Subject: Standing wheelchair that trains walking

We distribute rehabilitation equipment to clinics and care homes. Many of their patients can sit and can nearly walk, but need two therapists to hold them up. We want one powered wheelchair that carries such a person seated, raises them to standing, and then supports them in a walking harness while they walk inside the chair with it rolling along. We expect to take 200 a year.

Users weigh up to 100 kg and stand 140 to 180 cm tall. Getting up should take no more than 30 seconds. If the battery fails, one helper must be able to bring the user down again. Seated, the chair should do 6 km/h, cover 20 km on a charge and climb a 1 in 12 ramp. Harness walking is indoors on level floors, always with a helper.

Driving straight, it must pass an 800 mm clear doorway. Overall length is limited to 1.3 m by platform lifts, and with the user standing it has to clear a 2.3 m ceiling. Two people load it into a van, so keep it under 45 kg; the tall parts should fold down by hand, without tools.

Packs are charged in a separate room on the chargers we already stock (29.4 V, 2 A, 5.5 x 2.1 mm plug), overnight. The pack must come off without tools, and strangers must not be able to take it. We will have the chair tested to EN 12184 as an indoor chair.

We can pay about 5,000 euros each. You told us you are an aluminium machining and assembly shop, with no oven large enough to heat-treat a welded frame. We can put 60,000 euros into tooling altogether, recovered over five years.

## Design

**A person hanging two metres up**

The seated chair is ordinary. The hard case is a 100 kg user hanging from a harness, with hooks near 2 m high on a base that must pass a doorway. That sets the lift, the frame and how hard the wheels may push.

The first choice is how to raise the user. A telescopic mast behind the seat needs almost half a metre of stroke, and its guides bear the user's whole forward moment over a short overlap. It also stands where I want battery and electronics. I choose two lift arms, one outside each side of the seat, 470 mm long. They swing from 16° below level to 49° above, so the carriage rises 470 × (sin 49° + sin 16°) = 484 mm. Nothing crosses the space between them where the user walks.

Each arm holds two links, so the carriage stays nearly upright. Their pins are 46 mm apart at the knee and 52 mm at the carriage. That difference leans the backrest about 8° back when seated. The seat hangs on the carriage's lower bar, and a 188 mm link ties each side of it to the frame, so it drops out of the way as the carriage rises and needs no motor.

Hanging from the outer hook holes at the top, the user puts about 2.2 kN into the lower link. Leaning on the front ends of the armrests is worse: (490 N × 0.5 m − 28 N m from the ram) / 46 mm gives a couple of 4.7 kN. With the thrust along the arm counted in, the upper link bears about 4.5 kN in compression and the lower 4.9 kN in tension. Cut from 12.7 mm 6061 with two 6 mm chords, a link buckles at π² × 69,000 × 2,048 / 470² = 6.3 kN. That is a factor of 1.4, and I would not go thinner. It takes the ends as hinged; in fact each is screwed fast to a pin that its bush holds square, which raises the load toward 4 × 6.3 = 25 kN. In the side plane, where the ends do turn, the link bears π² × 69,000 × 9,030 / 470² = 28 kN, or about 20 kN with the give of its battens. His whole weight on one armrest doubles the thrust to 2 × 4.5 = 9 kN, which leaves a factor of 2.2; the loaded test must include it.

**Two rams that hold by themselves**

A ram on each side pushes the carriage from the rear beam. User and carriage are about 112 kg, and near the top each ram bears 112 × 9.81 × 0.72 / 0.44 / 2 = 900 N. The Tr12x2 screw has a lead angle of 3.3°, which friction holds, so no brake is needed: that takes a coefficient of 0.056, and greased bronze on steel has about 0.1. At 15 mm/s it turns at 450 rpm and takes roughly 1.1 N m, or 50 W, from an 80 W gearmotor through 1:1 spur gears. The 304.5 mm travel takes 20 s.

The ram stands 57 mm outboard of its stud's seat, which makes 51 N m there. The head stud is 42CrMo4 at 34 HRC, and 70 N m of tightening clamps it with 33 kN. The foot stud is 7075 and fills the hollow beam, so its nut clamps on solid metal.

For lowering without power, a long key passes into each housing and turns the motor shaft, 2 mm a turn. From the top that is about 150 turns a side, five at a time alternately. It is slow, but a quick release would have to defeat the screw that holds the user up.

**A frame without an oven**

A welded 6061 frame keeps less than half its yield strength beside the welds unless it is heat-treated again, and we have no oven for it. I bolt it instead. Beams, front legs and cross member are one 6063 extrusion, 63.5 × 25.4 with 1.6 mm walls and four screw ports, so one die serves five pieces. Saw, drill and tap do the rest, but for the slots milled in the legs. That helps the price too. Milled 25.4 mm brackets join beam to leg at the knee and carry the caster at the toe, with the screws inside windows and slotted dowel bushes round some screws to take twist. At the rear, 7.94 mm plates join the beams to the cross member and carry the motors.

A hanging user loads the beam most at the bottom of the lift, where the inner hooks come back to about 64 mm ahead of the axle. Each rear wheel then bears about 444 N of the user. The weakest section is at the 20 mm cable hole in the lower wall, 375 mm ahead, where the moment is 167 N m. Counting the box walls alone, that is 59 MPa, against a yield of about 170 for 6063-T6; the hole's edge sees more.

**Harness arms that fold**

The straps run inward to the shoulders and pull each hook in with about 135 N. At the arm's lower slot, 28 mm of metal is left and the lever from the outer hook hole is 430 mm: 77 MPa in 12.7 mm plate, or 111 MPa with forward bending, under half of 6061's yield. In the 7.94 mm plate used elsewhere it would be 197 MPa, with 54 MPa of forward bending on top, too near 6061's yield. A tube ties the arms together. At 115 MPa it is too highly stressed to weld, so its plugs are bonded and cross-pinned. The seat, backrest and carriage bars are less stressed at their ends and get plugs TIG-welded in.

Each arm rests on a stop pin, with a lock pin in a looser hole so that the stop bears the load. With the arms folded down first, the backrest folds 80° forward once its two 8 mm latches are pulled; each bears about 1.8 kN, or 36 MPa in shear.

**Driving, and not tipping him**

On a 1 in 12 ramp, 138 kg needs about 133 N with rolling resistance, or 8.4 N m a wheel. I buy 24 V, 250 W gearmotors rated at 16 N m, with spring brakes that close when power goes. At 125 rpm a 254 mm wheel does 5.98 km/h.

A hanging user can be tipped backward by the drive. I estimate that about 10 N m a wheel lifts the casters at the worst height; this is still to be tested. Unless both rams are home, a gate limits each wheel to 4.7 N m, and the controller allows only 0.5 m/s forward and 0.25 m/s back. The anti-tip rollers stand 20 mm clear and touch after 6.9°. The hook is then at most 108 mm behind the axle, and the rollers meet the floor 160 mm behind it, so they hold a hanging user even without the chair's own weight to help. At 44 mm clear they would touch only after 15.6°, with the hook over 300 mm back, and he would go over. The foot of a 1 in 12 ramp takes 170 × sin 4.8° = 14 mm of the 20, so I would not set them lower. These sums leave out swing and speed; the catch is to be tested with a hanging load before release.

**Battery, boxes and cables**

The stocked charger fixes seven cells in series: 25.2 V, 15.6 Ah, 393 Wh. The pack slides sideways onto a rail and locks with a key. Its charging jack is underneath, so it cannot be charged on the chair.

The control board and breakers sit under a moulded ABS hood that reaches over a folded tray and sheds water; the wheel drivers sit on the beams, which cool them. Eleven rigid mouldings have walls of 2.2 to 3.5 mm with draft, and need simple tools; small caps and covers are printed in nylon to spare more. Bearings, wheels, joystick, lap belt and harness are bought.

Cables run inside the beams. The ram's lead hangs in a loop that takes up its swing, and two control leads pass through the right arm.

**Order of assembly**

Cross member and side frames come first, then electronics, mudguards, drives, casters and footrest. Links are pinned at the knees and the arm covers slid on, then carriage, seat and backrest follow. The rams are built on the bench and pushed onto their studs. Controls, battery and harness come last. A ram comes off with one screw at each end and its plug, and the cushions are strapped on.

**Check against the brief**

- User of 100 kg: the worked stresses stay under yield; fatigue at the beam's cable hole and the M5 joints at the knee must be worked out before release, and a loaded test is to come. The 140 to 180 cm range relies on lift height and strap length, and is to be tried on people.
- Rise in 30 s: met by design speed, 20 s.
- Lowering without power: provided, at about 150 turns a side; to be tested.
- 6 km/h: 5.98 at the motors' 125 rpm, just short, and a loaded tyre rolls smaller; the gearmotors need a slightly lower ratio than 32:1, then to be tested. Ramp: met for torque, 8.4 of 16 N m; stability on it is to be tested.
- 20 km: 393 Wh at an estimated mean of 110 W gives 3.6 h, or 21 km; to be tested. Above a mean of 117 W the pack must grow.
- Doorway: met driving straight, at 690 mm of 800. A caster turned fully outward reaches 448 mm from the centreline, so reversing in a doorway needs care. Two need 896 mm, so the chair should not start to reverse with its casters in the doorway.
- Length: met, 1,148 mm of 1,300 from rollers to footplates. Ceiling: met, about 2.04 m of 2.3 at full lift.
- Mass: about 38 kg with harness by my tally of pieces, which is under 45 kg; to be weighed.
- Folding: met, by hand pins. Pack: met, with a key and no tools; 15.6 Ah at 2 A takes about 8 h.
- EN 12184: to be tested. There is no separate emergency button; the master switch and the joystick's key stop everything.
- 5,000 euros and the tooling sum: not costed. The shared extrusion, bolted joints, laser-cut plates and bought drives serve the price; eleven moulding tools are the largest call on the tooling money. It comes to 60 euros a chair over 1,000 chairs, and leaves under 5,500 euros a tool; quotes must show whether that is enough.

design.py (build123d, millimetres) builds the pieces and their assembly, and ends with product, the parts list, where each made piece names the folder of its shop programs. Its other words: bodies: what moves as one, the first standing still; joins: how the copies of a body hold; joints: a tree, each at 0 in the pose drawn; stops: copies that meet at the end of a range; loops: pins that close a linkage; couples: gears, screws, belts and cables; rolls: how it runs on the floor; cables: drawn only; order: each copy with the way it comes from, and how far; show: about six seconds of the product at work; along: threaded on before the wire is fixed; bends: pressed aside as the other moves; carries: the load of its use; yearly: how many are made in a year; spec: the ratings, loads, sizes and flows of such a product; drives: what moves each axis; tools: tool points with their payload; tolerances: datums, sizes and fits that matter, by piece. Part 1 of 4:

FILE: design.py
"""Powered standing wheelchair and gait trainer, raised to walking height with its harness arms up."""

import math
from contextlib import contextmanager
from functools import cache

from build123d import *

# x runs forward from the rear axle, y to the user's left. A side point is (x, z).


def toward(p, length, angle, aside=0):
    """The point that lies length from p at that angle, and aside to the left of this line."""
    c, s = math.cos(math.radians(angle)), math.sin(math.radians(angle))
    return (p[0] + length * c - aside * s, p[1] + length * s + aside * c)


def plus(p, q):
    return (p[0] + q[0], p[1] + q[1])


def minus(p, q):
    return (p[0] - q[0], p[1] - q[1])


def heading(p, q):
    return math.degrees(math.atan2(q[1] - p[1], q[0] - p[0]))


def on_beam(u, v=0):
    """A side point, u along the rear beam from the axle and v above its middle."""
    return toward(AXLE, u, BEAM_ANGLE, v)


# Stock
PLATE, THICK_PLATE, SHEET = 7.94, 12.7, 4.76
CLEAR = {3: 3.4, 4: 4.5, 5: 5.5, 6: 6.6, 8: 9}  # clearance holes
SINK = {4: 9, 5: 11.2, 6: 13.5, 8: 18}  # countersinks for ISO 10642
WASHER_T = 2.5  # ISO 7089 M12
PILOT, SCREW_SEAT = 2.3, 3  # for 2.9 tapping screws
WALL, DRAFT, SHUT_DRAFT, ROOT_R = 2.2, 1, 4, 1.1  # of mouldings; they lean more where the halves of the mould shut on each other
SMALL_SEAT, FOOT_SEAT = 27.99, 32.02  # press seat of the 6001 bearings, slip seat of the 6201
LEAD_IN, EDGE = 0.6, 1  # chamfers of bearing seats and spigots, and round the milled brackets

# Frame
WHEEL_R, WHEEL_W, WHEEL_Y, RIM_R = 127, 56, 316, 89
AXLE = (0, WHEEL_R)
FRAME_H, FRAME_T, FRAME_WALL, FRAME_OUT = 63.5, 25.4, 1.6, 250
FRAME_IN, FRAME_Y = FRAME_OUT - FRAME_T, FRAME_OUT - FRAME_T / 2
PLATE_IN = FRAME_IN - PLATE
PORTS = [(v, y) for v in (-15, 15) for y in (-7.2, 7.2)]  # screw ports of the frame profile
PORT_DEPTH, KNEE_WALL, TOE_WALL, WINDOW_HALF, MILL_R = 19, 10, 8, 23.6, 4.2
PORT_BOSS, PORT_NECK, DOWEL_BUSH, DOWEL_SEAT = 8.2, 6, (5.3, 6.5, 10), (6.5, 5.3)  # sprung dowel bushes round the screws locate each butt joint and bear its twist
DIAGONAL = (0, 3)  # the ports that have them at knee and toe; the cross member has all four
BEAM_ANGLE, BEAM_START, BEAM_END = 37, 95, 656
LEG_TOP, LEG_ANGLE, LEG_LENGTH, LEG_SLOT, LEG_SLOT_PITCH = (597, 517), -40, 286, (62, 20), 88
LEG_FOOT = toward(LEG_TOP, LEG_LENGTH, LEG_ANGLE)
GUARD_BOLTS, PLATE_BOLT, STAY_BOLT, FOOT_STUD = [(193, 4), (161, 4)], (122, -4), (598, 4), (541, -5)
SLEEVE_D, STUD_SHANK, LOOP_HOLE_U, CABLE_HOLE = 12.5, 18, 470, 20
CROSS = (136, 109.3)
MOTOR_D, MOTOR_SCREWS = 80, [toward((0, 0), 50, BEAM_ANGLE + 30 + 60 * k) for k in range(6)]
TIP_Z, TIP_Y, TIP_D, TIP_FROM, TIP_TO, TIP_BOLTS, ROLLER, ROLLER_R = 52, PLATE_IN - 12.7, 19.05, -118, 100, (48, 88), (-170, 55), 35  # 20 clear: low enough to catch a hanging user, and free of a ramp's foot

# Casters and footrest
STEM_X, STEM_Y, TRAIL, CASTER_R = 720, 302, 50, 96
BLOCK_Z, BLOCK_H, BLOCK_FACE, BLOCK_SCREW_X, BLOCK_SCREW_DZ = 246, 58, 320.5, 822, 14
BLOCK_DOWEL_X, BLOCK_DOWEL_DZ, BLOCK_DOWEL_HOLE, BLOCK_THREAD = 833, 17, (6, 11), 16  # two dowels keep the stem plumb and bear its moment
FORK_TOP, FORK_GAP, FORK_BEND, FORK_BACK, FORK_FRONT = 211, 50, 6, -24, 22
FORK_AXLE = (-TRAIL, CASTER_R - FORK_TOP)
TOE_REAR, TOE_FRONT, TOE_BOTTOM, GATE_X, GATE_Z, GATE_W, GATE_H, GATE_SLOT = 808, 871, 174.5, 856, 190.6, 22.225, 12.7, 12.95
GATE_RAMP = (8.5, 6)  # long and high: the lower jaw lifts the tip of the closing bar, which sags 5
PEDAL, PEDAL_PITCH, PEDAL_Y, PEDAL_BLOCK, PEDAL_DOWEL = (851, 216), 12, 205.5, (-30, 10), -20
PLUNGER_THREAD, PLUNGER_NOSE, LATCH_HOLE, LOCK_HOLE = 8, 11, 8.5, 9  # the wider hole leaves the load of a harness arm to its stop
GATE_NOSE, GATE_STROKE, GATE_SOCKET = 20, 19, (8.3, 30)  # the gate's pins pass both walls of its bar and end in the upper jaw

# Lift
KNEE, ARM_LENGTH, ARM_ANGLE = (532, 657), 470, 136
HIP = toward(KNEE, ARM_LENGTH, ARM_ANGLE)  # the carriage's origin
KNEE_PIN = toward((0, 0), 23, 73)  # two links lie in each arm
HIP_PIN = toward(KNEE_PIN, 3.4, ARM_ANGLE - 90)  # wider apart here, so the backrest leans back as it comes down
KNEE_PINS, HIP_PINS = [KNEE_PIN, minus((0, 0), KNEE_PIN)], [HIP_PIN, minus((0, 0), HIP_PIN)]
LINK_LENGTH = math.dist(plus(KNEE, KNEE_PIN), plus(HIP, HIP_PIN))
LINK_IN, ARM_PIN_D, ARM_BUSH_D = FRAME_OUT + 6, 15, 18
ARM_W, CAP_IN, CAP_T, CAP_LENGTH, COVER_T, COVER_WALL = 86, FRAME_OUT + 0.6, 28.4, 46, 27, 1.2
COVER_Y, CAP_SCREWS, CAP_VENTS = CAP_IN + CAP_T / 2, [(CAP_LENGTH + 10, v) for v in (-26, 26)], [(0, 0), (-22, 0)]

# Carriage, backrest and harness arms, from HIP
CARRIER_IN, CARRIER_TOP, ARMREST_TIP = FRAME_OUT - THICK_PLATE, 193, 19
HEAD_STUD, SEAT_HINGE, TIE_BAR = (-16, 172), (-26, 3), (-20, 42)
BACK_X, BACK_W = 13, 38
BACK_PIVOT, BACK_LATCH, BACK_SLOTS, BACK_FOLD = (BACK_X, 165), (BACK_X, 100), (221, 323, 426), 80
BACK_BARS = [(BACK_X, z) for z in (130, 272, sum(BACK_SLOTS[1:]) / 2)]  # the third bears the shoulders
BACK_RANGE, BACK_LATCH_HOLE = [-0.1, BACK_FOLD], 9.5  # the latches have 0.77 of play each way, so that they always drop in at the rear stop
BACK_LAND = (0.6, 60, 12)  # deep, long, cutter: the stop meets a bare land, milled in one set-up with the holes of pivot and latch
BACK_STOP = toward(BACK_PIVOT, (BACK_W / 2 - BACK_LAND[0] + 4) / math.cos(math.radians(BACK_RANGE[1] - BACK_RANGE[0]) / 2), 180 - sum(BACK_RANGE) / 2)
PIVOT_GAP, PIVOT_D, PIVOT_BUSH_D, PIVOT_FLANGE, PIVOT_WASHER, STOP_D = 2, 12, 15, 1, 1.6, 10  # a pin's shoulder is clamped on an ISO 7089 M8 washer in the gap
PIVOT_SHOULDER = 0.1 + PIVOT_FLANGE + PLATE + PIVOT_GAP - PIVOT_WASHER
BACK_OUT = CARRIER_IN - PIVOT_GAP
HANGER_OUT = BACK_OUT - PLATE - PIVOT_GAP
HANGER, HANGER_T, TAIL_ANGLE, HANGER_FOLD = (-51, 547), THICK_PLATE, -36, 195.6  # thick against the straps' inward pull
HANGER_LOCK, HANGER_STOP = toward((0, 0), 39, TAIL_ANGLE), toward((0, 0), 57, TAIL_ANGLE, -9)
HOOK_HOLES, HOOK_HOLE_D = [(171 + 58 * k, 460) for k in range(3)], 22
BAR_D, TOP_BAR_D, BAR_WALL, BAR_FLANGE = 19.05, 25.4, 1.5, 4.5  # drawn tubes with a tapped plug TIG-welded into each end
PAD_FROM, PAD_TO, PAD_W, PAD_OFFSET, PAD_SCREWS = 79, 511, 48, 17, (157, 400, 470)  # set outboard, so that the backrest folds between the pads
POD_X, STICK_X, KEYPAD_X, POD_SCREWS = 537, 584, 523, (558, 598)

# Seat
STAY_TIP, SEAT_LINK, SEAT_ARM, SEAT_KINK = (229, 613), 188, 295, 14.8
SEAT_AT = plus(HIP, SEAT_HINGE)
SEAT_SPAN = math.dist(SEAT_AT, STAY_TIP)
SEAT_SWING = heading(SEAT_AT, STAY_TIP) - math.degrees(math.acos((SEAT_ARM**2 + SEAT_SPAN**2 - SEAT_LINK**2) / (2 * SEAT_ARM * SEAT_SPAN)))
SEAT_PIN, SEAT_ANGLE = toward(SEAT_AT, SEAT_ARM, SEAT_SWING), SEAT_SWING + SEAT_KINK
SEAT_EYE = toward((0, 0), SEAT_ARM, 180 - SEAT_KINK)
SEAT_BAR_D = 25.4  # each bar bears the whole user
SEAT_BARS, SEAT_SLOTS, SEAT_BUSH_D = [(x, (BACK_W - SEAT_BAR_D) / 2) for x in (-180, -64, 52, 168)], (-122, 110), 25
SEAT_LINK_OUT = PLATE_IN - PIVOT_GAP
BRACKET_OUT = SEAT_LINK_OUT - PLATE - PIVOT_GAP
SEAT_CUSHION, BACK_CUSHION, SEAT_BOARD_T, BACK_BOARD_T, CLOTH, STRAP_T = (388, 400, 58), (420, 400, 36), 6, 4, 0.5, 1.2

# Actuator: Z along the tube from the foot pin
FOOT, HEAD, RAM_Y = on_beam(*FOOT_STUD), plus(HIP, HEAD_STUD), 309
RAM_LENGTH, RAM_ANGLE, LEAD = math.dist(FOOT, HEAD), heading(FOOT, HEAD), 2
OUTER, OUTER_WALL, INNER, INNER_WALL, EYE_W, STUD_D, STUD_HEX = 38.1, 1.2, 31.75, 1.2, 40, 14, 22.225
MODULE, TEETH, BACKLASH, GEAR_W = 1.5, 28, 0.2, 16
GEAR_CENTRES = MODULE * TEETH
FOOT_TOP, GEAR_PLATE_T, OUTER_TOP, NUT_DROP, SCREW_TOP, TUBE_SCREW_Z = 30, 6, 440, 388, 420, 64
GEAR_PLATE_Z = FOOT_TOP + GEAR_W
OUTER_BOTTOM = GEAR_PLATE_Z + GEAR_PLATE_T
POSTS, POST_SEAT = [(x, y) for x in (-22, 22) for y in (-19, 19)], (7.938, 1.5)
LIFT_MOTOR_SCREWS = [toward((0, 0), 17.5, 45 + 90 * k) for k in range(4)]
HOUSING_HALF = 28
HOUSING_SCREWS = [(-32.5, 14), (-32.5, 60), (24.5, -22), (65.5, 14), (49, 174.5), (-32.5, 181)]

# Electronics: X along the beam, Z square to it
BOX_U, BOX_V, BOX_W, BOX_H, BOX_HALF, BOX_WALL, BOX_SHEET = 114, CROSS[1] + FRAME_T / 2, 156, 58, 215, 2.5, 1.52
BOX_CORNER, BOX_EDGE, BOX_CREST, BOX_CREST_R, BOX_SLOPE = 12, 10, -18, 100, 16  # the top falls from its crest to the rear
BOX_BOLT_Y, GROMMET, GROMMET_HOLE, DRAIN = 150, (-44, 185), 25, (-66, 120)  # drains at the low edge
SWITCH_DOWN, SWITCH_Y, SWITCH_HOLE, SWITCH_DEPTH = 30, 115, 20, 22  # on the slope, from the crest
BOARD_SIZE, BOARD_AT, BOARD_HOLES = (100, 180), (-10, -20), [(x, y) for x in (-45, 45) for y in (-85, 0, 85)]
BOARD_PLUGS = {"supply": (25, 60), "left lift": (-39, 29), "right lift": (-39, -29), "left wheel": (-27, 82), "right wheel": (-27, -82),
               "left brake": (-6, 82), "right brake": (-6, -82), "joystick": (28, -82), "stop": (32, 83)}
FUSE_AT, FUSE_SIZE, FUSE_SCREWS, FUSE_FLANGE = (57, 80), (24, 66, 20), (-38, 38), 2
BATTERY_X, BATTERY_W, BATTERY_HALF, BATTERY_H, TRAY_H, RAIL_SCREWS = 28, 82, 165, 94, 28, (-125, -10, 95)
PLUG_Y, PLUG_SCREWS, LOCK_Z, BATTERY_SCREWS = 150, (-9, 9), 18, [(x, y, z) for x in (-29, 29) for y, z in ((-153.5, 76), (126, 67))]
CELLS_Y, TRAY_WALL, TRAY_LIP, PACK_SEAL, COVER_RIM = -15, 3.5, 5, (2, 3), TRAY_H + 2.2  # the cover squeezes a sponge strip that lies round the tray's lip
DRIVER_U, DRIVER_SCREWS, DRIVER_HOLE, DRIVER_AT, DRIVER_SIZE = 329, (-59, 59), -40, 14, (78, 20, 16)


def outline(corners, origin=(0, 0)):
    """A face through corners (x, y) or (x, y, radius), drawn from origin."""
    points = [Vector(*minus(c, origin)) for c in corners]
    edges, spans = [], []
    for k, p in enumerate(points):
        a, b = (points[k - 1] - p).normalized(), (points[(k + 1) % len(points)] - p).normalized()
        r, half = (corners[k][2] if len(corners[k]) > 2 else 0), math.radians(a.get_angle(b)) / 2
        reach = r / math.tan(half)
        spans.append((p + a * reach, p + (a + b).normalized() * (r / math.sin(half) - r) if r else None, p + b * reach))
    for k, (start, middle, end) in enumerate(spans):
        if (start - spans[k - 1][2]).length > 1e-4:
            edges.append(Edge.make_line(spans[k - 1][2], start))
        if middle is not None:
            edges.append(Edge.make_three_point_arc(start, middle, end))
    face = Face(Wire(edges))
    return face if face.normal_at().Z > 0 else -face


def round_end(p, angle, r):
    """The two corners of a half round about p."""
    return [(*toward(p, r, angle, way * r), r) for way in (-1, 1)]


def slot(a, b, width):
    """A slot whose tips lie at a and b."""
    angle, r = heading(a, b), width / 2
    return outline(round_end(toward(b, -r, angle), angle, r) + round_end(toward(a, r, angle), angle + 180, r))


def rounded(w, h, r, at=(0, 0)):
    return outline([(at[0] + x * w / 2, at[1] + y * h / 2, r) for x, y in ((-1, -1), (1, -1), (1, 1), (-1, 1))])


def discs(points, d):
    return [Pos(p[0], p[1]) * Face(Wire.make_circle(d / 2)) for p in points]


def rod(at, way, d, length):
    """A cylinder from at along way: a drilled hole or a boss."""
    return Solid.make_cylinder(d / 2, length, Plane(at, z_dir=way))


def cone(at, way, d):
    """A 90 degree countersink."""
    return Solid.make_cone(d / 2, 0, d / 2, Plane(at, z_dir=way))


def bore(at, way, d, depth, core=None):
    """A blind hole that ends in the drill's point; a tapped one goes on at its core size."""
    steps = [(0, 0), (d / 2, 0), (d / 2, depth)] + ([(core / 2, depth), (core / 2, depth + d / 2)] if core else [])
    r, z = steps[-1]
    return Plane(at, z_dir=way).location * Solid.revolve(Plane.XZ * outline(steps + [(0, z + 0.6 * r)]), 360, Axis.Z)


def pocket(face, way, radius=ROOT_R, taper=DRAFT):
    """A moulded hollow that narrows along way, with a rounded floor."""
    room = Solid.extrude_taper(face if face.normal_at().dot(Vector(way)) > 0 else -face, way, taper)
    return room.fillet(radius, room.faces().sort_by(Axis((0, 0, 0), way))[-1].edges())


def turned(profile):
    """A piece of revolution from its (radius, z) corners."""
    with BuildPart() as piece:
        revolve(Plane.XZ * outline(profile), Axis.Z)
    return piece.part


def plate(shape, thickness, windows=(), holes=(), sunk=()):
    """A plate about its middle plane, so that it serves both sides. holes: (points, d); sunk: (points, screw), countersunk from both faces."""
    with BuildPart() as piece:
        extrude(shape, thickness / 2, both=True)
        cuts = [*windows, *(f for points, d in holes for f in discs(points, d)), *(f for points, m in sunk for f in discs(points, CLEAR[m]))]
        extrude(cuts, thickness, both=True, mode=Mode.SUBTRACT)
        for points, m in sunk:
            add([cone((*p, way * thickness / 2), (0, 0, -way), SINK[m]) for p in points for way in (-1, 1)], mode=Mode.SUBTRACT)
    return piece.part


# ---------------------------------------------------------------- frame


@cache
def frame_profile():
    """The extrusion of beams, legs and cross member: X is its height, Y its thickness."""
    with BuildSketch() as profile:
        RectangleRounded(FRAME_H, FRAME_T, 2)
        RectangleRounded(FRAME_H - 2 * FRAME_WALL, FRAME_T - 2 * FRAME_WALL, 1, mode=Mode.SUBTRACT)
        for v, y in PORTS:
            add(rounded(PORT_NECK, 5, 0, (v, y + math.copysign(2.5, y))))
        with Locations(*PORTS):
            Circle(PORT_BOSS / 2)
            Circle(2.1, mode=Mode.SUBTRACT)
    return profile.face()


def port_seats(z, way, bushed):
    return [((*PORTS[k], z), (0, 0, way), *DOWEL_SEAT) for k in bushed]


def port_threads(z, way, bushed=DIAGONAL):
    return [rod((v, y, z), (0, 0, way), 5, PORT_DEPTH) for v, y in PORTS] + [bore(*seat) for seat in port_seats(z, way, bushed)]


def beam_holes(side):
    """Cross holes of a beam, (at, way, d, depth): Z is u, X is v, and its outer wall lies toward side * Y."""
    inner, top, bolts = -side * FRAME_T / 2, FRAME_H / 2, [*GUARD_BOLTS, PLATE_BOLT, STAY_BOLT]
    return ([((v, inner, u), (0, side, 0), SLEEVE_D + 0.2, 5) for u, v in bolts] + [((v, -inner, u), (0, -side, 0), CLEAR[6], 4) for u, v in bolts]
            + [((FOOT_STUD[1], inner, FOOT_STUD[0]), (0, side, 0), STUD_SHANK, FRAME_T + 1), ((-top, 0, LOOP_HOLE_U), (1, 0, 0), CABLE_HOLE, 5), ((top, 0, DRIVER_U + DRIVER_HOLE), (-1, 0, 0), CABLE_HOLE, 5)]
            + [((top, 0, DRIVER_U + u), (-1, 0, 0), PILOT, 4) for u in DRIVER_SCREWS])


def rear_beam(side):
    with BuildPart() as beam:
        extrude(Pos(0, 0, BEAM_START) * frame_profile(), BEAM_END - BEAM_START, dir=(0, 0, 1))
        add([rod(*hole) for hole in beam_holes(side)] + port_threads(BEAM_END, -1), mode=Mode.SUBTRACT)
    return beam.part


def make_right_beam():
    return rear_beam(1)


def make_left_beam():
    return rear_beam(-1)


def leg_slots():
    return [slot((0, z - LEG_SLOT[0] / 2), (0, z + LEG_SLOT[0] / 2), LEG_SLOT[1]) for z in (LEG_LENGTH / 2 + k * LEG_SLOT_PITCH for k in (-1, 0, 1))]


def make_beam_cap():
    """Closes the beam's rear end and guards the cables from its edge."""
    with BuildPart() as cap:
        extrude(rounded(FRAME_H, FRAME_T, 2), -2.5)
        extrude(rounded(2 * PORTS[-1][0] - 8.6, FRAME_T - 2 * FRAME_WALL - 0.3, 1) - rounded(17, 17, 1), 10)
        extrude([rounded(10, 20, 3, (way * 24, 0)) for way in (-1, 1)], -2.5, mode=Mode.SUBTRACT)
    return cap.part


def make_front_leg():
    with BuildPart() as leg:
        extrude(frame_profile(), LEG_LENGTH, dir=(0, 0, 1))
        extrude([Plane.XZ * s for s in leg_slots()], FRAME_T, both=True, mode=Mode.SUBTRACT)
        add(port_threads(0, 1) + port_threads(LEG_LENGTH, -1), mode=Mode.SUBTRACT)
    return leg.part


CROSS_HOLES = [((0, face * FRAME_T / 2, way * BOX_BOLT_Y), (0, -face, 0), d, 4) for way in (-1, 1) for face, d in ((1, SLEEVE_D + 0.2), (-1, CLEAR[5]))]


def make_cross_member():
    with BuildPart() as member:
        extrude(frame_profile(), PLATE_IN, both=True)
        add(port_threads(-PLATE_IN, 1, range(4)) + port_threads(PLATE_IN, -1, range(4)), mode=Mode.SUBTRACT)
        add([rod(*hole) for hole in CROSS_HOLES], mode=Mode.SUBTRACT)
    return member.part


def joint_holes(face, angle, origin):
    """The four screw holes from a tube's end face into a bracket's window: (at, way)."""
    return [((*minus(toward(face, 0, angle, v), origin), y), (*toward((0, 0), 1, angle), 0)) for v, y in PORTS]


KNEE_JOINTS = joint_holes(on_beam(BEAM_END), BEAM_ANGLE, KNEE) + joint_holes(LEG_TOP, LEG_ANGLE + 180, KNEE)
KNEE_CABLE_HOLE = ((*minus(on_beam(BEAM_END), KNEE), 0), KNEE_JOINTS[0][1], 10)
TOE_JOINTS = joint_holes(LEG_FOOT, LEG_ANGLE, LEG_FOOT)
KNEE_SEATS = [(*KNEE_JOINTS[k], *DOWEL_SEAT) for k in range(8) if (k % 4 in DIAGONAL) == (k < 4)]  # the leg meets the knee end for end
TOE_SEATS = [(*TOE_JOINTS[k], *DOWEL_SEAT) for k in DIAGONAL]
KNEE_EYE_AT, KNEE_EYE_D, KNEE_EYE_LONG, KNEE_EYE_ANGLE = 21.5, 20, 34, heading((0, 0), KNEE_PIN) - 90  # lighten the bracket and take the cover's clips
KNEE_BUTTS, TOE_BUTTS = [(minus(on_beam(BEAM_END), KNEE), BEAM_ANGLE), (minus(LEG_TOP, KNEE), LEG_ANGLE)], [((0, 0), LEG_ANGLE)]  # middle and angle of the faces that meet a tube


def bracket_blank(shape, windows, butts):
    """Chamfered on both faces, except where a tube bears on it."""
    with BuildPart() as blank:
        extrude(shape - windows, FRAME_T / 2, both=True)
        chamfer([e for e in blank.edges().filter_by(Plane.XY) if all(math.dist(p, (e.center().X, e.center().Y)) > 1 for p, _ in butts)], EDGE)
    return blank.part


def make_knee_bracket():
    half, leg = FRAME_H / 2, lambda u, v: toward(LEG_TOP, u, LEG_ANGLE, v)
    shape = [on_beam(BEAM_END, -half), (*on_beam(BEAM_END + 19.3, -half), 16), leg(0, -half), leg(0, half), (*leg(-19, half), 16), (607, 612, 90), (564, 698, 34), (506, 698, 34), (486, 644, 30), (540, 608, 28), (*on_beam(BEAM_END + 37, half), 20), on_beam(BEAM_END, half)]
    lower = [(*on_beam(BEAM_END + KNEE_WALL, WINDOW_HALF), MILL_R), (*on_beam(BEAM_END + KNEE_WALL, -WINDOW_HALF), MILL_R), (559, 519, 10), (*leg(-KNEE_WALL, -WINDOW_HALF), MILL_R), (*leg(-KNEE_WALL, WINDOW_HALF), MILL_R), (594, 550, 14), (594, 578, 6), (544, 578, 6), (541, 563, 14)]
    upper = [(545, 586, 6), (597, 586, 6), (599, 611, 50), (577, 655, 5), (546, 614, 10)]
    eyes = [slot(*(toward((0, 0), way * KNEE_EYE_AT, KNEE_EYE_ANGLE, end * KNEE_EYE_LONG / 2) for end in (-1, 1)), KNEE_EYE_D) for way in (-1, 1)]
    blank = bracket_blank(outline(shape, KNEE), [outline(lower, KNEE), outline(upper, KNEE)], KNEE_BUTTS)
    with BuildPart() as knee:
        add(blank)
        extrude(eyes + discs(KNEE_PINS, ARM_BUSH_D) + discs([(0, 0)], 8), FRAME_T, both=True, mode=Mode.SUBTRACT)
        add([rod(*hole, CLEAR[5], KNEE_WALL + 1) for hole in KNEE_JOINTS] + [rod(*KNEE_CABLE_HOLE, KNEE_WALL + 1)] + [bore(*seat) for seat in KNEE_SEATS], mode=Mode.SUBTRACT)
    return knee.part


def make_knee_cover():
    """Lies over the pin heads on the bracket's inner face. Its two clips reach through the bracket; their sloped barbs let go when it is prised at a notch."""
    r, end = KNEE_EYE_AT + KNEE_EYE_D / 2 - 0.6, -FRAME_T + 0.1
    clip = outline([(r - 6, 5), (r - 4.4, 0), (r - 2.6, end - 4.4), (r - 0.4, end - 4.4), (r + 1.1, end - 1.3), (r + 1.1, end - 0.9), (r, end), (r, 5)])
    with BuildPart() as cover:
        add(turned([(0, 4.7), (34.5, 4.7), (34.5, 0), (37, 0), (37, 6.2, 3), (0, 6.2)]))
        extrude([rounded(10, 10, 0, (way * 37, 0)) for way in (-1, 1)], 1.5, mode=Mode.SUBTRACT)
        extrude([Rot(0, 0, turn) * (Plane.XZ * clip) for turn in (0, 180)], 3, both=True)
    return cover.part


TOE_BLOCK_SCREWS = [minus((BLOCK_SCREW_X, BLOCK_Z + way * BLOCK_SCREW_DZ), LEG_FOOT) for way in (-1, 1)]
TOE_BLOCK_DOWELS = [minus((BLOCK_DOWEL_X, BLOCK_Z + way * BLOCK_DOWEL_DZ), LEG_FOOT) for way in (-1, 1)]
TOE_PEDAL_SCREW, TOE_PEDAL_DOWEL = minus(PEDAL, LEG_FOOT), minus(toward(PEDAL, PEDAL_DOWEL, PEDAL_PITCH), LEG_FOOT)
TOE_PLUNGER = (*minus((GATE_X, TOE_BOTTOM), LEG_FOOT), 0)


TOE_WEB = 8


def toe_bracket(inner):
    """Its inner face lies toward inner * Z. The screws of the caster block sit in a pocket there."""
    half, leg, low, high = FRAME_H / 2, lambda u, v: toward(LEG_FOOT, u, LEG_ANGLE, v), GATE_Z - GATE_SLOT / 2, GATE_Z + GATE_SLOT / 2
    jaw = [(TOE_FRONT, TOE_BOTTOM, 2), (TOE_FRONT, low - GATE_RAMP[1], 2), (TOE_FRONT - GATE_RAMP[0], low, 2), (833, low, 6), (833, high, 6), (TOE_FRONT, high, 2)]
    shape = [leg(0, -half), (TOE_REAR, 298.5, 12), (TOE_REAR, TOE_BOTTOM, 30), *jaw, (TOE_FRONT, 328.5, 60), leg(0, half)]
    window = [(*leg(TOE_WALL, -WINDOW_HALF), MILL_R), (816, 302, 10), (816, 286, 5), (863, 286, 5), (863, 325, 44), (*leg(TOE_WALL, WINDOW_HALF), MILL_R)]
    pocket = [(TOE_REAR + 4, 221, 6), (TOE_FRONT - 4, 232.5, 6), (TOE_FRONT - 4, 282, 6), (TOE_REAR + 4, 282, 6)]
    blank = bracket_blank(outline(shape, LEG_FOOT), [outline(window, LEG_FOOT)], TOE_BUTTS)
    with BuildPart() as toe:
        add(blank)
        extrude(discs([TOE_PEDAL_SCREW], CLEAR[6]) + discs([TOE_PEDAL_DOWEL, *TOE_BLOCK_DOWELS], 6) + discs(TOE_BLOCK_SCREWS, CLEAR[8]), FRAME_T, both=True, mode=Mode.SUBTRACT)
        extrude(Pos(0, 0, inner * FRAME_T / 2) * outline(pocket, LEG_FOOT), FRAME_T - TOE_WEB, dir=(0, 0, -inner), mode=Mode.SUBTRACT)
        add([rod(*hole, CLEAR[5], TOE_WALL + 1) for hole in TOE_JOINTS] + [rod(TOE_PLUNGER, (0, 1, 0), 12, 12), bore(TOE_PLUNGER, (0, 1, 0), *GATE_SOCKET)] + [bore(*seat) for seat in TOE_SEATS], mode=Mode.SUBTRACT)
    return toe.part


def make_right_toe_bracket():
    return toe_bracket(-1)


def make_left_toe_bracket():
    return toe_bracket(1)


def from_axle(u, v):
    return minus(on_beam(u, v), AXLE)


PLATE_TAPPED = [from_axle(*p) for p in (*GUARD_BOLTS, PLATE_BOLT)] + [minus((x, TIP_Z), AXLE) for x in TIP_BOLTS]
PLATE_SEATS = [from_axle(CROSS[0] + v, CROSS[1] + y) for v, y in PORTS]


def make_motor_plate():
    """Carries the gearmotor, the anti-tip tube and the cross member. The keyhole passes the brake lever. Its lower part is."""
    at = lambda u, v, r: (*from_axle(u, v), r)
    shape = [(-58, 58, 57), (-58, -58, 57), (30, -58, 20), (38, -90, 10), (98, -90, 8), (98, -36, 8), at(92, -28, 12), at(205, -22, 8), at(205, 20, 8), at(167, 34, 10), at(167, 126, 5), at(105, 126, 5), at(105, 40, 16), (22, 58, 30)]
    keyhole = discs([(0, 0)], MOTOR_D + 0.3)[0] + slot(from_axle(20, 0), from_axle(74, 0), 24)
    windows = [keyhole.face(), slot((66, -36), (66, 14), 18)]
    return plate(outline(shape), PLATE, windows, [(PLATE_TAPPED, 6), (MOTOR_SCREWS, CLEAR[5]), (PLATE_SEATS, DOWEL_SEAT[0])])


GUARD_WALL, GUARD_W, GUARD_ROOT, GUARD_ARCH = 2.5, WHEEL_Y + WHEEL_W / 2 - FRAME_OUT, 5.5, 150  # the roof ends flush with the tyre's outer wall
GUARD_TIP, GUARD_BROW, GUARD_FRONT, GUARD_TAIL_ANGLE = (-141, 80), (-84, 155), 177, -22  # from the axle
GUARD_BELLY, GUARD_RUN_OUT, GUARD_LIP = 110, 75, 14
GUARD_BUSH = (CLEAR[6], 9.05, GUARD_WALL, 14, 1.5)  # the bolts also hold the motor plate, so they clamp on metal


def guard_arch(inset):
    """All that lies under the roof and outboard of the side wall."""
    rise = heading(GUARD_TIP, GUARD_BROW)
    tail, brow = toward(GUARD_TIP, -60, rise, -inset), plus(GUARD_BROW, (inset * math.tan(math.radians(rise / 2)), -inset))
    side = outline([tail, (GUARD_FRONT + 40, tail[1]), (GUARD_FRONT + 40, brow[1]), (*brow, GUARD_ARCH - inset)])
    with BuildPart() as arch:
        extrude(Pos(0, 0, inset) * side, GUARD_W + 1, taper=-DRAFT)
        fillet(arch.edges().group_by(Axis.Z)[0], GUARD_ROOT - inset)
    return arch.part


def guard_reach():
    """How far the roof stands out: over the whole tread, rounded at its tail, and running out toward the bolts."""
    tail = Plane((*GUARD_TIP, 0), (*toward((0, 0), 1, GUARD_TAIL_ANGLE + 90), 0), (*toward((0, 0), 1, GUARD_TAIL_ANGLE), 0))
    front = [(GUARD_FRONT, 0), (GUARD_FRONT, 2), (GUARD_FRONT - 2, GUARD_LIP, 10), (GUARD_RUN_OUT, GUARD_W, 70)]
    with BuildPart() as reach:
        extrude(Plane.XZ.offset(-50) * outline([(GUARD_TIP[0] - 20, 0), *front, (GUARD_TIP[0] - 20, GUARD_W)]), GUARD_BROW[1] - 30, dir=(0, 1, 0))
        extrude(tail.offset(-100) * outline([(0, 0), (400, 0), (400, GUARD_W + 0.5), (10, GUARD_W + 0.5, 35)]), 500, mode=Mode.INTERSECT)
    return reach.part


def make_right_mudguard():
    """About the axle, Z outboard: a vented side wall, and a roof that arches over the tyre."""
    roof, room, reach = guard_arch(0), guard_arch(GUARD_WALL), guard_reach()
    wheel_room = [(-163, 0), (GUARD_FRONT + 10, 0), (GUARD_FRONT + 10, 134), (123, 83, 6), (100, GUARD_BELLY, 8), (-53, GUARD_BELLY, 110)]
    vents = [Pos(22 + 26 * k, GUARD_BROW[1] - 14) * slot(toward((0, 0), -10, BEAM_ANGLE), toward((0, 0), 10, BEAM_ANGLE), 8) for k in range(6)]
    with BuildPart() as guard:
        add(roof)
        add(room, mode=Mode.SUBTRACT)
        add(reach, mode=Mode.INTERSECT)
        extrude([outline(wheel_room), *vents, *discs([from_axle(*p) for p in GUARD_BOLTS], 9)], GUARD_W, mode=Mode.SUBTRACT)
    return guard.part


def make_left_mudguard():
    return mirror(make_right_mudguard(), Plane.XY)


STAY_ANGLE = heading(STAY_TIP, on_beam(*STAY_BOLT))
STAY_HOLES = [minus(p, STAY_TIP) for p in (STAY_TIP, FOOT, on_beam(*STAY_BOLT))]


def make_seat_stay():
    at = lambda u, v, r: (*toward((0, 0), u, STAY_ANGLE, v), r)
    shape = [at(-17, 16, 15.5), at(-17, -16, 15.5), at(200, -24, 30), at(250, -73, 14), at(276, -64, 12), at(289, 16, 12), at(200, 22, 100)]
    windows = [outline([at(24, 8, 7), at(24, -8, 7), at(122, -12, 7), at(122, 11, 7)]), outline([at(132, 11, 7), at(132, -12, 7), at(200, -14, 7), at(200, 12, 7)]), outline([at(212, 11, 6), at(212, -21, 6), at(238, -44, 5), at(256, 8, 6)])]
    return plate(outline(shape), PLATE, windows, [([p], d) for p, d in zip(STAY_HOLES, (PIVOT_BUSH_D, 12, 6))])


def spacer_profile(inside, outside, length):
    return [(inside / 2, 0), (outside / 2 - 0.3, 0), (outside / 2, 0.3), (outside / 2, length - 0.3), (outside / 2 - 0.3, length), (inside / 2, length)]


BEAM_SLEEVE, STEM_SPACER, GEAR_POST = (CLEAR[6], SLEEVE_D, FRAME_T - FRAME_WALL), (12.2, 16, BLOCK_H - 16), (4.2, POST_SEAT[0] - 0.08, GEAR_W + POST_SEAT[1])
FORK_SPACER_H = BLOCK_Z - BLOCK_H / 2 - FORK_TOP
FORK_SPACER = [(6.1, 0), (12.7, 0), (13, 0.3), (13, 4.5), (8, 4.5), (8, FORK_SPACER_H), (6.1, FORK_SPACER_H)]  # wide on the fork, narrow on the bearing's inner ring


def make_beam_sleeve():
    return turned(spacer_profile(*BEAM_SLEEVE))  # keeps a bolt from crushing the beam


TIP_HOLDER, TIP_BORE = (25.4, TIP_BOLTS[0] - 10, TIP_BOLTS[1] + 10), 19.5


def make_anti_tip_holder():
    side, start, end = TIP_HOLDER
    with BuildPart() as holder:
        extrude(Pos(0, 0, start) * rounded(side, side, 0), end - start)
        add([rod((0, 0, start), (0, 0, 1), TIP_BORE, end - start)] + [rod((0, -side, z), (0, 1, 0), CLEAR[6], 2 * side) for z in TIP_BOLTS], mode=Mode.SUBTRACT)
    return holder.part


TIP_WALL, TIP_PIN = 3, TIP_FROM + 12


def make_anti_tip_tube():
    with BuildPart() as tube:
        with BuildSketch(Plane.XY.offset(TIP_FROM)):
            Circle(TIP_D / 2)
            Circle(TIP_D / 2 - TIP_WALL, mode=Mode.SUBTRACT)
        extrude(amount=TIP_TO - TIP_FROM)
        add([rod((0, -TIP_D, z), (0, 1, 0), CLEAR[6], 2 * TIP_D) for z in TIP_BOLTS] + [rod((0, -TIP_D, TIP_PIN), (0, 1, 0), 4, 2 * TIP_D)], mode=Mode.SUBTRACT)
    return tube.part


# ---------------------------------------------------------------- casters and footrest

BLOCK_ROOT = STEM_Y - FRAME_OUT
BLOCK_SCREWS = [((BLOCK_SCREW_X - STEM_X, BLOCK_ROOT, way * BLOCK_SCREW_DZ), (0, -1, 0)) for way in (-1, 1)]
BLOCK_DOWELS = [((BLOCK_DOWEL_X - STEM_X, BLOCK_ROOT, way * BLOCK_DOWEL_DZ), (0, -1, 0), *BLOCK_DOWEL_HOLE) for way in (-1, 1)]


def make_caster_block():
    """About the stem, Y toward the toe bracket. Turned over, it serves the other side."""
    r = BLOCK_FACE - STEM_Y
    shape = [(-r, -r, r), (120, -r, 10), (120, BLOCK_ROOT), (88, BLOCK_ROOT), (88, 36, 10), (24, r, 40), (-r, r, r)]
    with BuildPart() as block:
        add(plate(outline(shape), BLOCK_H, [outline([(18.5, -15, 7), (116, -15, 7), (116, 27.5, 7), (84, 30, 12), (18.5, 13, 7)])], [([(0, 0)], 25.5)]))
        add([rod((0, 0, way * BLOCK_H / 2), (0, 0, -way), SMALL_SEAT, 8) for way in (-1, 1)], mode=Mode.SUBTRACT)  # seats of two 6001 bearings
        add([cone((0, 0, way * BLOCK_H / 2), (0, 0, -way), SMALL_SEAT + 2 * LEAD_IN) for way in (-1, 1)], mode=Mode.SUBTRACT)
        add([bore(*hole, 8, BLOCK_THREAD, 6.8) for hole in BLOCK_SCREWS] + [bore(*hole) for hole in BLOCK_DOWELS], mode=Mode.SUBTRACT)
    return block.part


FORK_RAKE = 59
FORK_LEG = [(FORK_BACK, -24, 20), *((*toward(FORK_AXLE, -22, FORK_RAKE, v), 11) for v in (12, -12)), (FORK_FRONT, -26, 30)]
FORK_WINDOWS = [[(*toward(FORK_AXLE, u, FORK_RAKE, v), 3) for u, v in ((a, -w), (b, -w - 0.5), (b, w + 0.5), (a, w))] for a, b, w in ((18, 48, 5), (56, 84, 6.5))]


def make_caster_fork():
    half = FORK_GAP / 2
    section = [(-half - SHEET, -160), (-half, -160), (-half, -SHEET, FORK_BEND), (half, -SHEET, FORK_BEND), (half, -160), (half + SHEET, -160), (half + SHEET, 0, FORK_BEND + SHEET), (-half - SHEET, 0, FORK_BEND + SHEET)]
    with BuildPart() as fork:
        extrude(Plane.YZ * outline(section), 100, both=True)
        extrude(Plane.XZ * outline([(FORK_BACK, 1), *FORK_LEG, (FORK_FRONT, 1)]), 50, both=True, mode=Mode.INTERSECT)
        extrude([Plane.XZ * f for f in [*map(outline, FORK_WINDOWS), *discs([FORK_AXLE], 8.2)]], 50, both=True, mode=Mode.SUBTRACT)
        extrude(discs([(0, 0)], 12.2), -SHEET, mode=Mode.SUBTRACT)
    return fork.part


def hex_socket(top, across, depth, deeper=0.5):
    """A broached socket, with the drilled hole and its point beneath."""
    return [Solid.extrude(Pos(0, 0, top) * outline([toward((0, 0), across / math.sqrt(3), 60 * k) for k in range(6)]), (0, 0, -depth)), bore((0, 0, top), (0, 0, -1), across, depth + deeper)]


STEM_LENGTH, STEM_THREAD, STEM_SOCKET = 87, 19, (6, 6, 4, 36)  # drilled on down, for weight
STEM_PROFILE = [(0, -STEM_LENGTH), (4.8, -STEM_LENGTH), (6, 1.2 - STEM_LENGTH), (6, 0), (8, 0), (8, 0.8), (15, 0.8), (15, 3.5), (10, 6), (0, 6)]


def make_caster_stem():
    with BuildPart() as stem:
        add(turned(STEM_PROFILE))
        add(hex_socket(*STEM_SOCKET), mode=Mode.SUBTRACT)
    return stem.part


def make_stem_spacer():
    return turned(spacer_profile(*STEM_SPACER))


def make_fork_spacer():
    return turned(FORK_SPACER)


GATE_HALF, GATE_WALL = FRAME_OUT - 2, 1.5


def make_gate_bar():
    with BuildPart() as bar:
        extrude(rounded(GATE_W, GATE_H, 2) - rounded(GATE_W - 2 * GATE_WALL, GATE_H - 2 * GATE_WALL, 2 - GATE_WALL), GATE_HALF, both=True)
        add([rod((0, -GATE_H, way * FRAME_Y), (0, 1, 0), LATCH_HOLE, 2 * GATE_H) for way in (-1, 1)], mode=Mode.SUBTRACT)
    return bar.part


HINGE_W, HINGE_H, HINGE_ROOT, PEDAL_THREAD = 28.575, 19.05, FRAME_IN - PEDAL_Y, 11.2


def make_footplate_hinge():
    """X along the hinge pin, Y inboard."""
    start, end = PEDAL_BLOCK
    with BuildPart() as block:
        extrude(Plane.YZ.offset(start) * rounded(HINGE_W, HINGE_H, 0, (HINGE_W / 2 - HINGE_ROOT, 0)), end - start)
        add([rod((start, 0, 0), (1, 0, 0), 6, end - start), bore((0, -HINGE_ROOT, 0), (0, 1, 0), 6, PEDAL_THREAD, 5), bore((PEDAL_DOWEL, -HINGE_ROOT, 0), (0, 1, 0), 6, 11)], mode=Mode.SUBTRACT)
    return block.part


PEDAL_REAR, PEDAL_FRONT, PEDAL_ROOT, PEDAL_TIP, PEDAL_TOP, PEDAL_UNDER, PEDAL_WALL, RIB = -56, 92, 15, PEDAL_Y - 2, 16, -9, 2.5, 1.8
PEDAL_SPRING, PEDAL_DISCS, DISC_T = 2.4, 4, 0.5  # fitted height of the disc springs whose friction holds a plate up
HEEL_Z, LUG_W, LUG_WALL, LUG_DRAFT = -24, 10.3, 3, 0.6  # the rear lug runs on as a heel, which lands on the toe bracket when the plate is level
HEEL = [(-HINGE_ROOT + 0.05, HEEL_Z), (-7, HEEL_Z), (PEDAL_ROOT - 1, PEDAL_UNDER)]  # its lower edge
PEDAL_LUGS = (PEDAL_BLOCK[0] - 4.95, PEDAL_BLOCK[1] + PEDAL_SPRING + 4.95)
HEEL_RIBS = [PEDAL_LUGS[0] + way * (LUG_W - LUG_WALL) / 2 for way in (-1, 1)]  # a short rib behind each wall of the heel bears a foot while the gate is open
PEDAL_PLAN = (PEDAL_FRONT - PEDAL_REAR, PEDAL_TIP - PEDAL_ROOT, 10, ((PEDAL_FRONT + PEDAL_REAR) / 2, (PEDAL_TIP + PEDAL_ROOT) / 2))


def pedal_lug(x, inset):
    top, (out, low) = PEDAL_TOP - 4 - inset, HEEL[0]
    foot = [(out + 1.3 * inset + 0.2, low + 4), (out + 1.3 * inset, low), *HEEL[1:]] if x < 0 else []
    side = outline([(inset - 9, PEDAL_UNDER), *foot, (PEDAL_ROOT + 1, PEDAL_UNDER), (PEDAL_ROOT + 1, top), (inset - 8.6, top, 12 - inset)])
    return Solid.extrude(Plane.YZ.offset(x - 6) * side, (12, 0, 0)) & Solid.extrude_taper(Pos(0, 0, HEEL_Z) * rounded(LUG_W - 2 * inset, 80, 0, (x, 0)), (0, 0, 40), LUG_DRAFT)


def footplate_skin():
    with BuildPart() as skin:
        extrude(Pos(0, 0, PEDAL_UNDER) * rounded(*PEDAL_PLAN), PEDAL_TOP - PEDAL_UNDER, taper=DRAFT)
        fillet(skin.edges().group_by(Axis.Z)[-1], 3)
        add([pocket(Pos(0, 0, PEDAL_TOP) * slot((PEDAL_REAR + 18 + 16 * i, 32), (PEDAL_REAR + 18 + 16 * i, PEDAL_TIP - 16), 5), (0, 0, -0.7), 0.6) for i in range(8)], mode=Mode.SUBTRACT)
        add([pedal_lug(x, 0) for x in PEDAL_LUGS])
    return skin.part


def footplate_blank():
    drop, slope = (GATE_Z + GATE_H / 2 + 0.1 - PEDAL[1]) / math.cos(math.radians(PEDAL_PITCH)), math.tan(math.radians(PEDAL_PITCH))
    long, wide, _, (x0, y0) = PEDAL_PLAN
    dx, dy, skin = (long - 2 * PEDAL_WALL + RIB) / 4, (wide - 2 * PEDAL_WALL + RIB) / 3, footplate_skin()
    ribs = [x0 + i * dx for i in range(-2, 3)]
    rows = {-1: sorted(ribs + HEEL_RIBS), 0: ribs, 1: ribs}
    corner = lambda x, k, a, b: (x - a * RIB / 2, y0 + k * dy + b * (dy - RIB) / 2, 7 if x in (ribs[0], ribs[-1]) and k == b else 1.5)
    pockets = [outline([corner(bay[a > 0], k, a, b) for a, b in ((-1, -1), (1, -1), (1, 1), (-1, 1))]) for k, row in rows.items() for bay in zip(row, row[1:])]
    with BuildPart() as pedal:
        add(skin)
        add([pocket(Pos(0, 0, PEDAL_UNDER) * p, (0, 0, PEDAL_TOP - PEDAL_UNDER - PEDAL_WALL), 0.9, 0.6) for p in pockets], mode=Mode.SUBTRACT)
        add([pedal_lug(x, LUG_WALL) & Solid.make_box(400, 40, 60, Plane((-200, PEDAL_ROOT - 40, -30))) for x in PEDAL_LUGS], mode=Mode.SUBTRACT)
        for y in (y0 - dy / 2, y0 + dy / 2):  # two ribs reach down to the gate bar, which bears the feet
            foot = Solid.extrude(Plane.XZ.offset(-y - 2) * outline([(-7, drop + 7 * slope), (9, drop - 9 * slope), (14, PEDAL_UNDER), (-12, PEDAL_UNDER)]), (0, -4, 0))
            add(foot & Solid.extrude_taper(Pos(0, 0, PEDAL_UNDER) * rounded(40, RIB, 0, (0, y)), (0, 0, -14), 0.6))
    return pedal.part


def drilled(blank, holes):
    with BuildPart() as piece:
        add(blank)
        add([rod(*hole) for hole in holes], mode=Mode.SUBTRACT)
    return piece.part


PEDAL_HOLES = [((x - 5, 0, 0), (1, 0, 0), 6.3, 11) for x in PEDAL_LUGS]


def make_right_footplate():
    return drilled(footplate_blank(), PEDAL_HOLES)


def make_left_footplate():
    return drilled(mirror(footplate_blank(), Plane.XZ), PEDAL_HOLES)


# ---------------------------------------------------------------- pins and bushes


def pin_profile(d, shoulder, thread, length, head, relief=0):
    """A shoulder pin: the head stands on z = 0. The running clearance comes off the shoulder."""
    r, tip, neck = d / 2 - 0.04, -shoulder - length, thread / 2 - 1.15
    groove = [(thread / 2, -shoulder - relief), (neck, -shoulder - relief), (neck, -shoulder)] if relief else [(thread / 2, -shoulder)]
    return [(0, tip), (thread / 2 - 1.2, tip), (thread / 2, tip + 1.2), *groove, (r - 0.3, -shoulder), (r, 0.3 - shoulder), (r, 0), (head / 2, 0), (head / 2, 3.2), (head / 2 - 0.8, 4), (0, 4)]


KNEE_PIN_SIZE = (ARM_PIN_D, LINK_IN - FRAME_IN + 0.3, 10, 12.6, 21, 2.5)
HIP_PIN_SIZE = (ARM_PIN_D, LINK_IN - CARRIER_IN + 0.3, 10, 12.6, 21, 2.5)
PIVOT_PIN_SIZE, BACK_PIN_SIZE = ((PIVOT_D, PIVOT_SHOULDER, 8, length, 18) for length in (21, 27))
PIN_SOCKET = (4, 6, 5)

KNEE_SOCKET, HIP_SOCKET = ((4, 8, 6, round(size[1]) - 10) for size in (KNEE_PIN_SIZE, HIP_PIN_SIZE))  # drilled on down to 8 short of the shoulder, for weight
STOP_LENGTH, STOP_TOP = 19.5, PIVOT_GAP + HANGER_T - 1
STOP_PROFILE = [(0, -STOP_LENGTH), (2.8, -STOP_LENGTH), (4, 1.2 - STOP_LENGTH), (4, 0), (9, 0), (9, PIVOT_WASHER), (STOP_D / 2, PIVOT_WASHER), (STOP_D / 2, STOP_TOP - 0.5), (STOP_D / 2 - 0.5, STOP_TOP), (0, STOP_TOP)]
STOP_SOCKET = (STOP_TOP, 5, 4)


def shoulder_pin(size, socket=PIN_SOCKET):
    with BuildPart() as pin:
        add(turned(pin_profile(*size)))
        add(hex_socket(*socket), mode=Mode.SUBTRACT)
    return pin.part


def make_knee_pin():
    return shoulder_pin(KNEE_PIN_SIZE, KNEE_SOCKET)


def make_hip_pin():
    return shoulder_pin(HIP_PIN_SIZE, HIP_SOCKET)


def make_pivot_pin():
    return shoulder_pin(PIVOT_PIN_SIZE)


def make_back_pin():
    return shoulder_pin(BACK_PIN_SIZE)


def make_stop_pin():
    """Bears a harness arm's tail; its flange is clamped on the back plate."""
    with BuildPart() as pin:
        add(turned(STOP_PROFILE))
        add(hex_socket(*STOP_SOCKET), mode=Mode.SUBTRACT)
    return pin.part


def bush_profile(inside, outside, length, flange, height):
    """A flanged bush: the flange stands on z = 0."""
    r, seat = inside / 2, outside / 2
    return [(r, -length), (seat - 0.3, -length), (seat, 0.6 - length), (seat, 0), (flange / 2, 0), (flange / 2, height - 0.3), (flange / 2 - 0.3, height), (r, height)]


KNEE_BUSH = (ARM_PIN_D, ARM_BUSH_D + 0.05, FRAME_T + 0.2, 22, LINK_IN - FRAME_OUT - 0.1)
HIP_BUSH = (ARM_PIN_D, ARM_BUSH_D + 0.05, THICK_PLATE + 0.2, 22, LINK_IN - FRAME_OUT - 0.1)
PIVOT_BUSH = (PIVOT_D, PIVOT_BUSH_D + 0.05, PLATE + 0.2, 20, PIVOT_FLANGE)
SEAT_BUSH = (BAR_D + 0.45, SEAT_BUSH_D + 0.08, PLATE, 30, CARRIER_IN - BRACKET_OUT - 0.45)


def make_knee_bush():
    return turned(bush_profile(*KNEE_BUSH))


def make_hip_bush():
    return turned(bush_profile(*HIP_BUSH))


def make_pivot_bush():
    return turned(bush_profile(*PIVOT_BUSH))


def make_seat_bush():
    return turned(bush_profile(*SEAT_BUSH))


STUD_BODY, STUD_JOURNAL, STUD_TAP = RAM_Y - EYE_W / 2 - 0.15 - FRAME_OUT, EYE_W + 0.3, 14
FOOT_STUD_LENGTH, HEAD_STUD_LENGTH = FRAME_OUT - PLATE_IN + 8, THICK_PLATE + WASHER_T - 0.2
HEAD_STUD_HEX, HEAD_STUD_COLLAR, HEAD_STUD_WAIST, HEAD_STUD_RELIEF = 23.812, 7, 16.5, (9.4, 3, 1)  # the relief's neck, width and corner radius


def stud_tip(length):
    return [(0, -length), (4.8, -length), (6, 1.2 - length)]


def stud_journal(start, play):
    r, top = (STUD_D - play) / 2, start + STUD_JOURNAL
    return [(r, start), (r, top - 0.6), (r - 0.6, top), (0, top)]


def foot_stud_profile():
    """Its hexagon stands on z = 0. The shank fills the hollow beam, so that its nut clamps on solid metal."""
    corner, shank = STUD_HEX / math.sqrt(3) + 0.2, STUD_SHANK / 2 - 0.02
    return [*stud_tip(FOOT_STUD_LENGTH), (6, -FRAME_T), (shank - 0.5, -FRAME_T), (shank, 0.5 - FRAME_T), (shank, 0), (corner, 0), (corner, STUD_BODY), *stud_journal(STUD_BODY, 0.05)]


def head_stud_profile():
    """Quenched and tempered to 34 HRC. Tightened to 70 N m it clamps with 33 kN, and its seat stays shut under twice the user's weight."""
    corner, waist, body, (neck, wide, r) = HEAD_STUD_HEX / math.sqrt(3) + 0.2, HEAD_STUD_WAIST / 2, STUD_BODY - WASHER_T, HEAD_STUD_RELIEF
    collar = [(corner, 0), (corner, HEAD_STUD_COLLAR), (waist + 2, HEAD_STUD_COLLAR), (waist, HEAD_STUD_COLLAR + 4)]
    return [*stud_tip(HEAD_STUD_LENGTH), (6, -wide), (neck / 2, -wide, r), (neck / 2, 0, r), *collar, (waist, body), *stud_journal(body, 0.12)]


def stud(profile, across):
    with BuildPart() as piece:
        add(turned(profile))
        extrude(hexagon(across), 100, both=True, mode=Mode.INTERSECT)
        add(bore((0, 0, profile[-1][1]), (0, 0, -1), 6, STUD_TAP, 5), mode=Mode.SUBTRACT)
    return piece.part


def make_foot_stud():
    return stud(foot_stud_profile(), STUD_HEX)


def make_head_stud():
    return stud(head_stud_profile(), HEAD_STUD_HEX)


# ---------------------------------------------------------------- lift arms


LINK_W, LINK_CHORD, LINK_SLOTS, LINK_BATTEN = 21, 6, 8, 6


def make_lift_link():
    """Two chords on battens, wide against buckling under a user who leans on the armrests."""
    end, pitch = LINK_LENGTH / 2, (LINK_LENGTH - 32 + LINK_BATTEN) / LINK_SLOTS
    right = [(end - 30, -LINK_W / 2, 30), (end - 14, -12, 30), *round_end((end, 0), 0, 12), (end - 14, 12, 30), (end - 30, LINK_W / 2, 30)]
    windows = [Pos(pitch * (k + 0.5 - LINK_SLOTS / 2), 0) * slot(((LINK_BATTEN - pitch) / 2, 0), ((pitch - LINK_BATTEN) / 2, 0), LINK_W - 2 * LINK_CHORD) for k in range(LINK_SLOTS)]
    return plate(outline(right + [(-x, -y, r) for x, y, r in right]), THICK_PLATE, windows, [([(-end, 0), (end, 0)], KNEE_PIN_SIZE[2])])


COVER_HALF = ARM_LENGTH / 2 - CAP_LENGTH
COVER_HOLES = [(way * (ARM_LENGTH / 2 - u), v) for u, v in CAP_SCREWS for way in (-1, 1)]


@cache
def cover_profile():
    """Its two ribs lie behind the links and keep it from sliding outboard."""
    rib = LINK_IN - COVER_Y + COVER_T / 2 - 0.4
    with BuildSketch() as profile:
        RectangleRounded(ARM_W, COVER_T, 4)
        RectangleRounded(ARM_W - 2 * COVER_WALL, COVER_T - 2 * COVER_WALL, 4 - COVER_WALL, mode=Mode.SUBTRACT)
        add([rounded(1.4, rib, 0, (way * 22, (rib - COVER_T) / 2)) for way in (-1, 1)])
    return profile.face()


def make_arm_cover():
    with BuildPart() as cover:
        extrude(Plane.YZ * cover_profile(), COVER_HALF, both=True)
        add([rod((*p, COVER_T / 2), (0, 0, -1), 3.2, 3) for p in COVER_HOLES], mode=Mode.SUBTRACT)
    return cover.part


TONGUE_TOP, TONGUE_T = (CAP_T + COVER_T) / 2 - COVER_WALL - 0.1, 3.2


def cap_plan(inset, end):
    r = ARM_W / 2 - inset
    return outline([(end, -r), (end, r), *round_end((0, 0), 180, r)])


def cap_skin():
    with BuildPart() as skin:
        extrude(cap_plan(0, CAP_LENGTH), CAP_T, taper=DRAFT)
        fillet([e for e in skin.edges().group_by(Axis.Z)[-1] if e.center().X < CAP_LENGTH - 1], 3.5)
        extrude([rounded(28, 26, 3, (CAP_LENGTH + 4, way * 25)) for way in (-1, 1)], TONGUE_TOP, taper=DRAFT)  # tongues inside the cover
    return skin.part


def cap_mouths():
    """The links leave under the tongues, and the cables between them."""
    return [Solid.extrude_taper(rounded(30, ARM_W - 2 * WALL, 0, (CAP_LENGTH + 7, 0)), (0, 0, TONGUE_TOP - TONGUE_T), SHUT_DRAFT),
            Solid.extrude_taper(rounded(20, 22, 0, (CAP_LENGTH, 0)), (0, 0, CAP_T - WALL), SHUT_DRAFT)]


def make_arm_cap():
    """About the arm's pivot, X toward the cover, Z outboard. Its boss turns on a dowel between the two links."""
    skin, roof = cap_skin(), CAP_T - WALL
    with BuildPart() as cap:
        add(skin)
        add([pocket(cap_plan(WALL, CAP_LENGTH - 3), (0, 0, roof)), *cap_mouths()], mode=Mode.SUBTRACT)
        add([Solid.make_cone(5.9, 6.2, roof)] + [boss((*p, TONGUE_TOP - TONGUE_T - 2.6), (0, 0, 1), 6, 2.7) for p in CAP_SCREWS])
        add([Solid.make_cone(4.2, 3.95, roof)] + [rod((*p, 0), (0, 0, 1), PILOT, CAP_T) for p in CAP_SCREWS], mode=Mode.SUBTRACT)
        extrude(Pos(0, 0, roof) * slot((20, 0), (42, 0), 10), WALL, mode=Mode.SUBTRACT)  # cable way
        extrude([Pos(0, 0, roof) * hole for hole in discs(CAP_VENTS, 4)], WALL, mode=Mode.SUBTRACT)
    return cap.part


# ---------------------------------------------------------------- carriage, backrest, seat

PAD_HOLES = [((x, CARRIER_TOP, 0), (0, -1, 0)) for x in PAD_SCREWS]
ARMREST_SEAT = 146  # the flat under the long pad screw


def carrier_blank():
    tip = CARRIER_TOP - ARMREST_TIP
    shape = [(-40, -38, 36), (38, -38, 36), (35, 100, 60), (40, 140, 14), (140, ARMREST_SEAT, 40), (175, ARMREST_SEAT, 40), (326, 158, 12), (344, tip, 20), (492, tip, 4), (492, CARRIER_TOP, 4), (-40, CARRIER_TOP, 16)]
    windows = [slot((44, 168), (149, 169), 26), slot((165, 170), (237, 172), 22), slot((250, 173), (322, 175), 17), rounded(44, 28, 7, (-4, 72))]
    windows += [rounded(34, 30, 8, (-8, 137)), slot((15, -25), (26, 9), 17)]  # save weight behind the actuator and the arm's cap, off the arc on which the latch rides
    holes = [(HIP_PINS, ARM_BUSH_D), ([(0, 0)], 8), ([HEAD_STUD], 12), ([BACK_PIVOT], 8), ([BACK_LATCH], BACK_LATCH_HOLE), ([BACK_STOP], 8)]
    return plate(outline(shape), THICK_PLATE, windows, holes, [([SEAT_HINGE, TIE_BAR], 6)])


def make_armrest_carrier():
    return drilled(carrier_blank(), [(*hole, CLEAR[5], 50) for hole in PAD_HOLES])


BRACKET_HOLES = [(x, 0) for x in (*PAD_SCREWS[1:], KEYPAD_X, *POD_SCREWS)]


def make_joystick_bracket():
    return plate(outline([(388, -8, 7), (462, -18, 40), (500, -18, 40), (608, -9, 8), (608, 9, 8), (500, 18, 40), (462, 18, 40), (388, 8, 7)]), PLATE, holes=[(BRACKET_HOLES, CLEAR[5])])


BACK_SLOT = (58, 18)


def back_land():
    deep, long, wide = BACK_LAND
    return slot(*(plus(BACK_PIVOT, (deep - (BACK_W + wide) / 2, way * long / 2)) for way in (-1, 1)), wide)
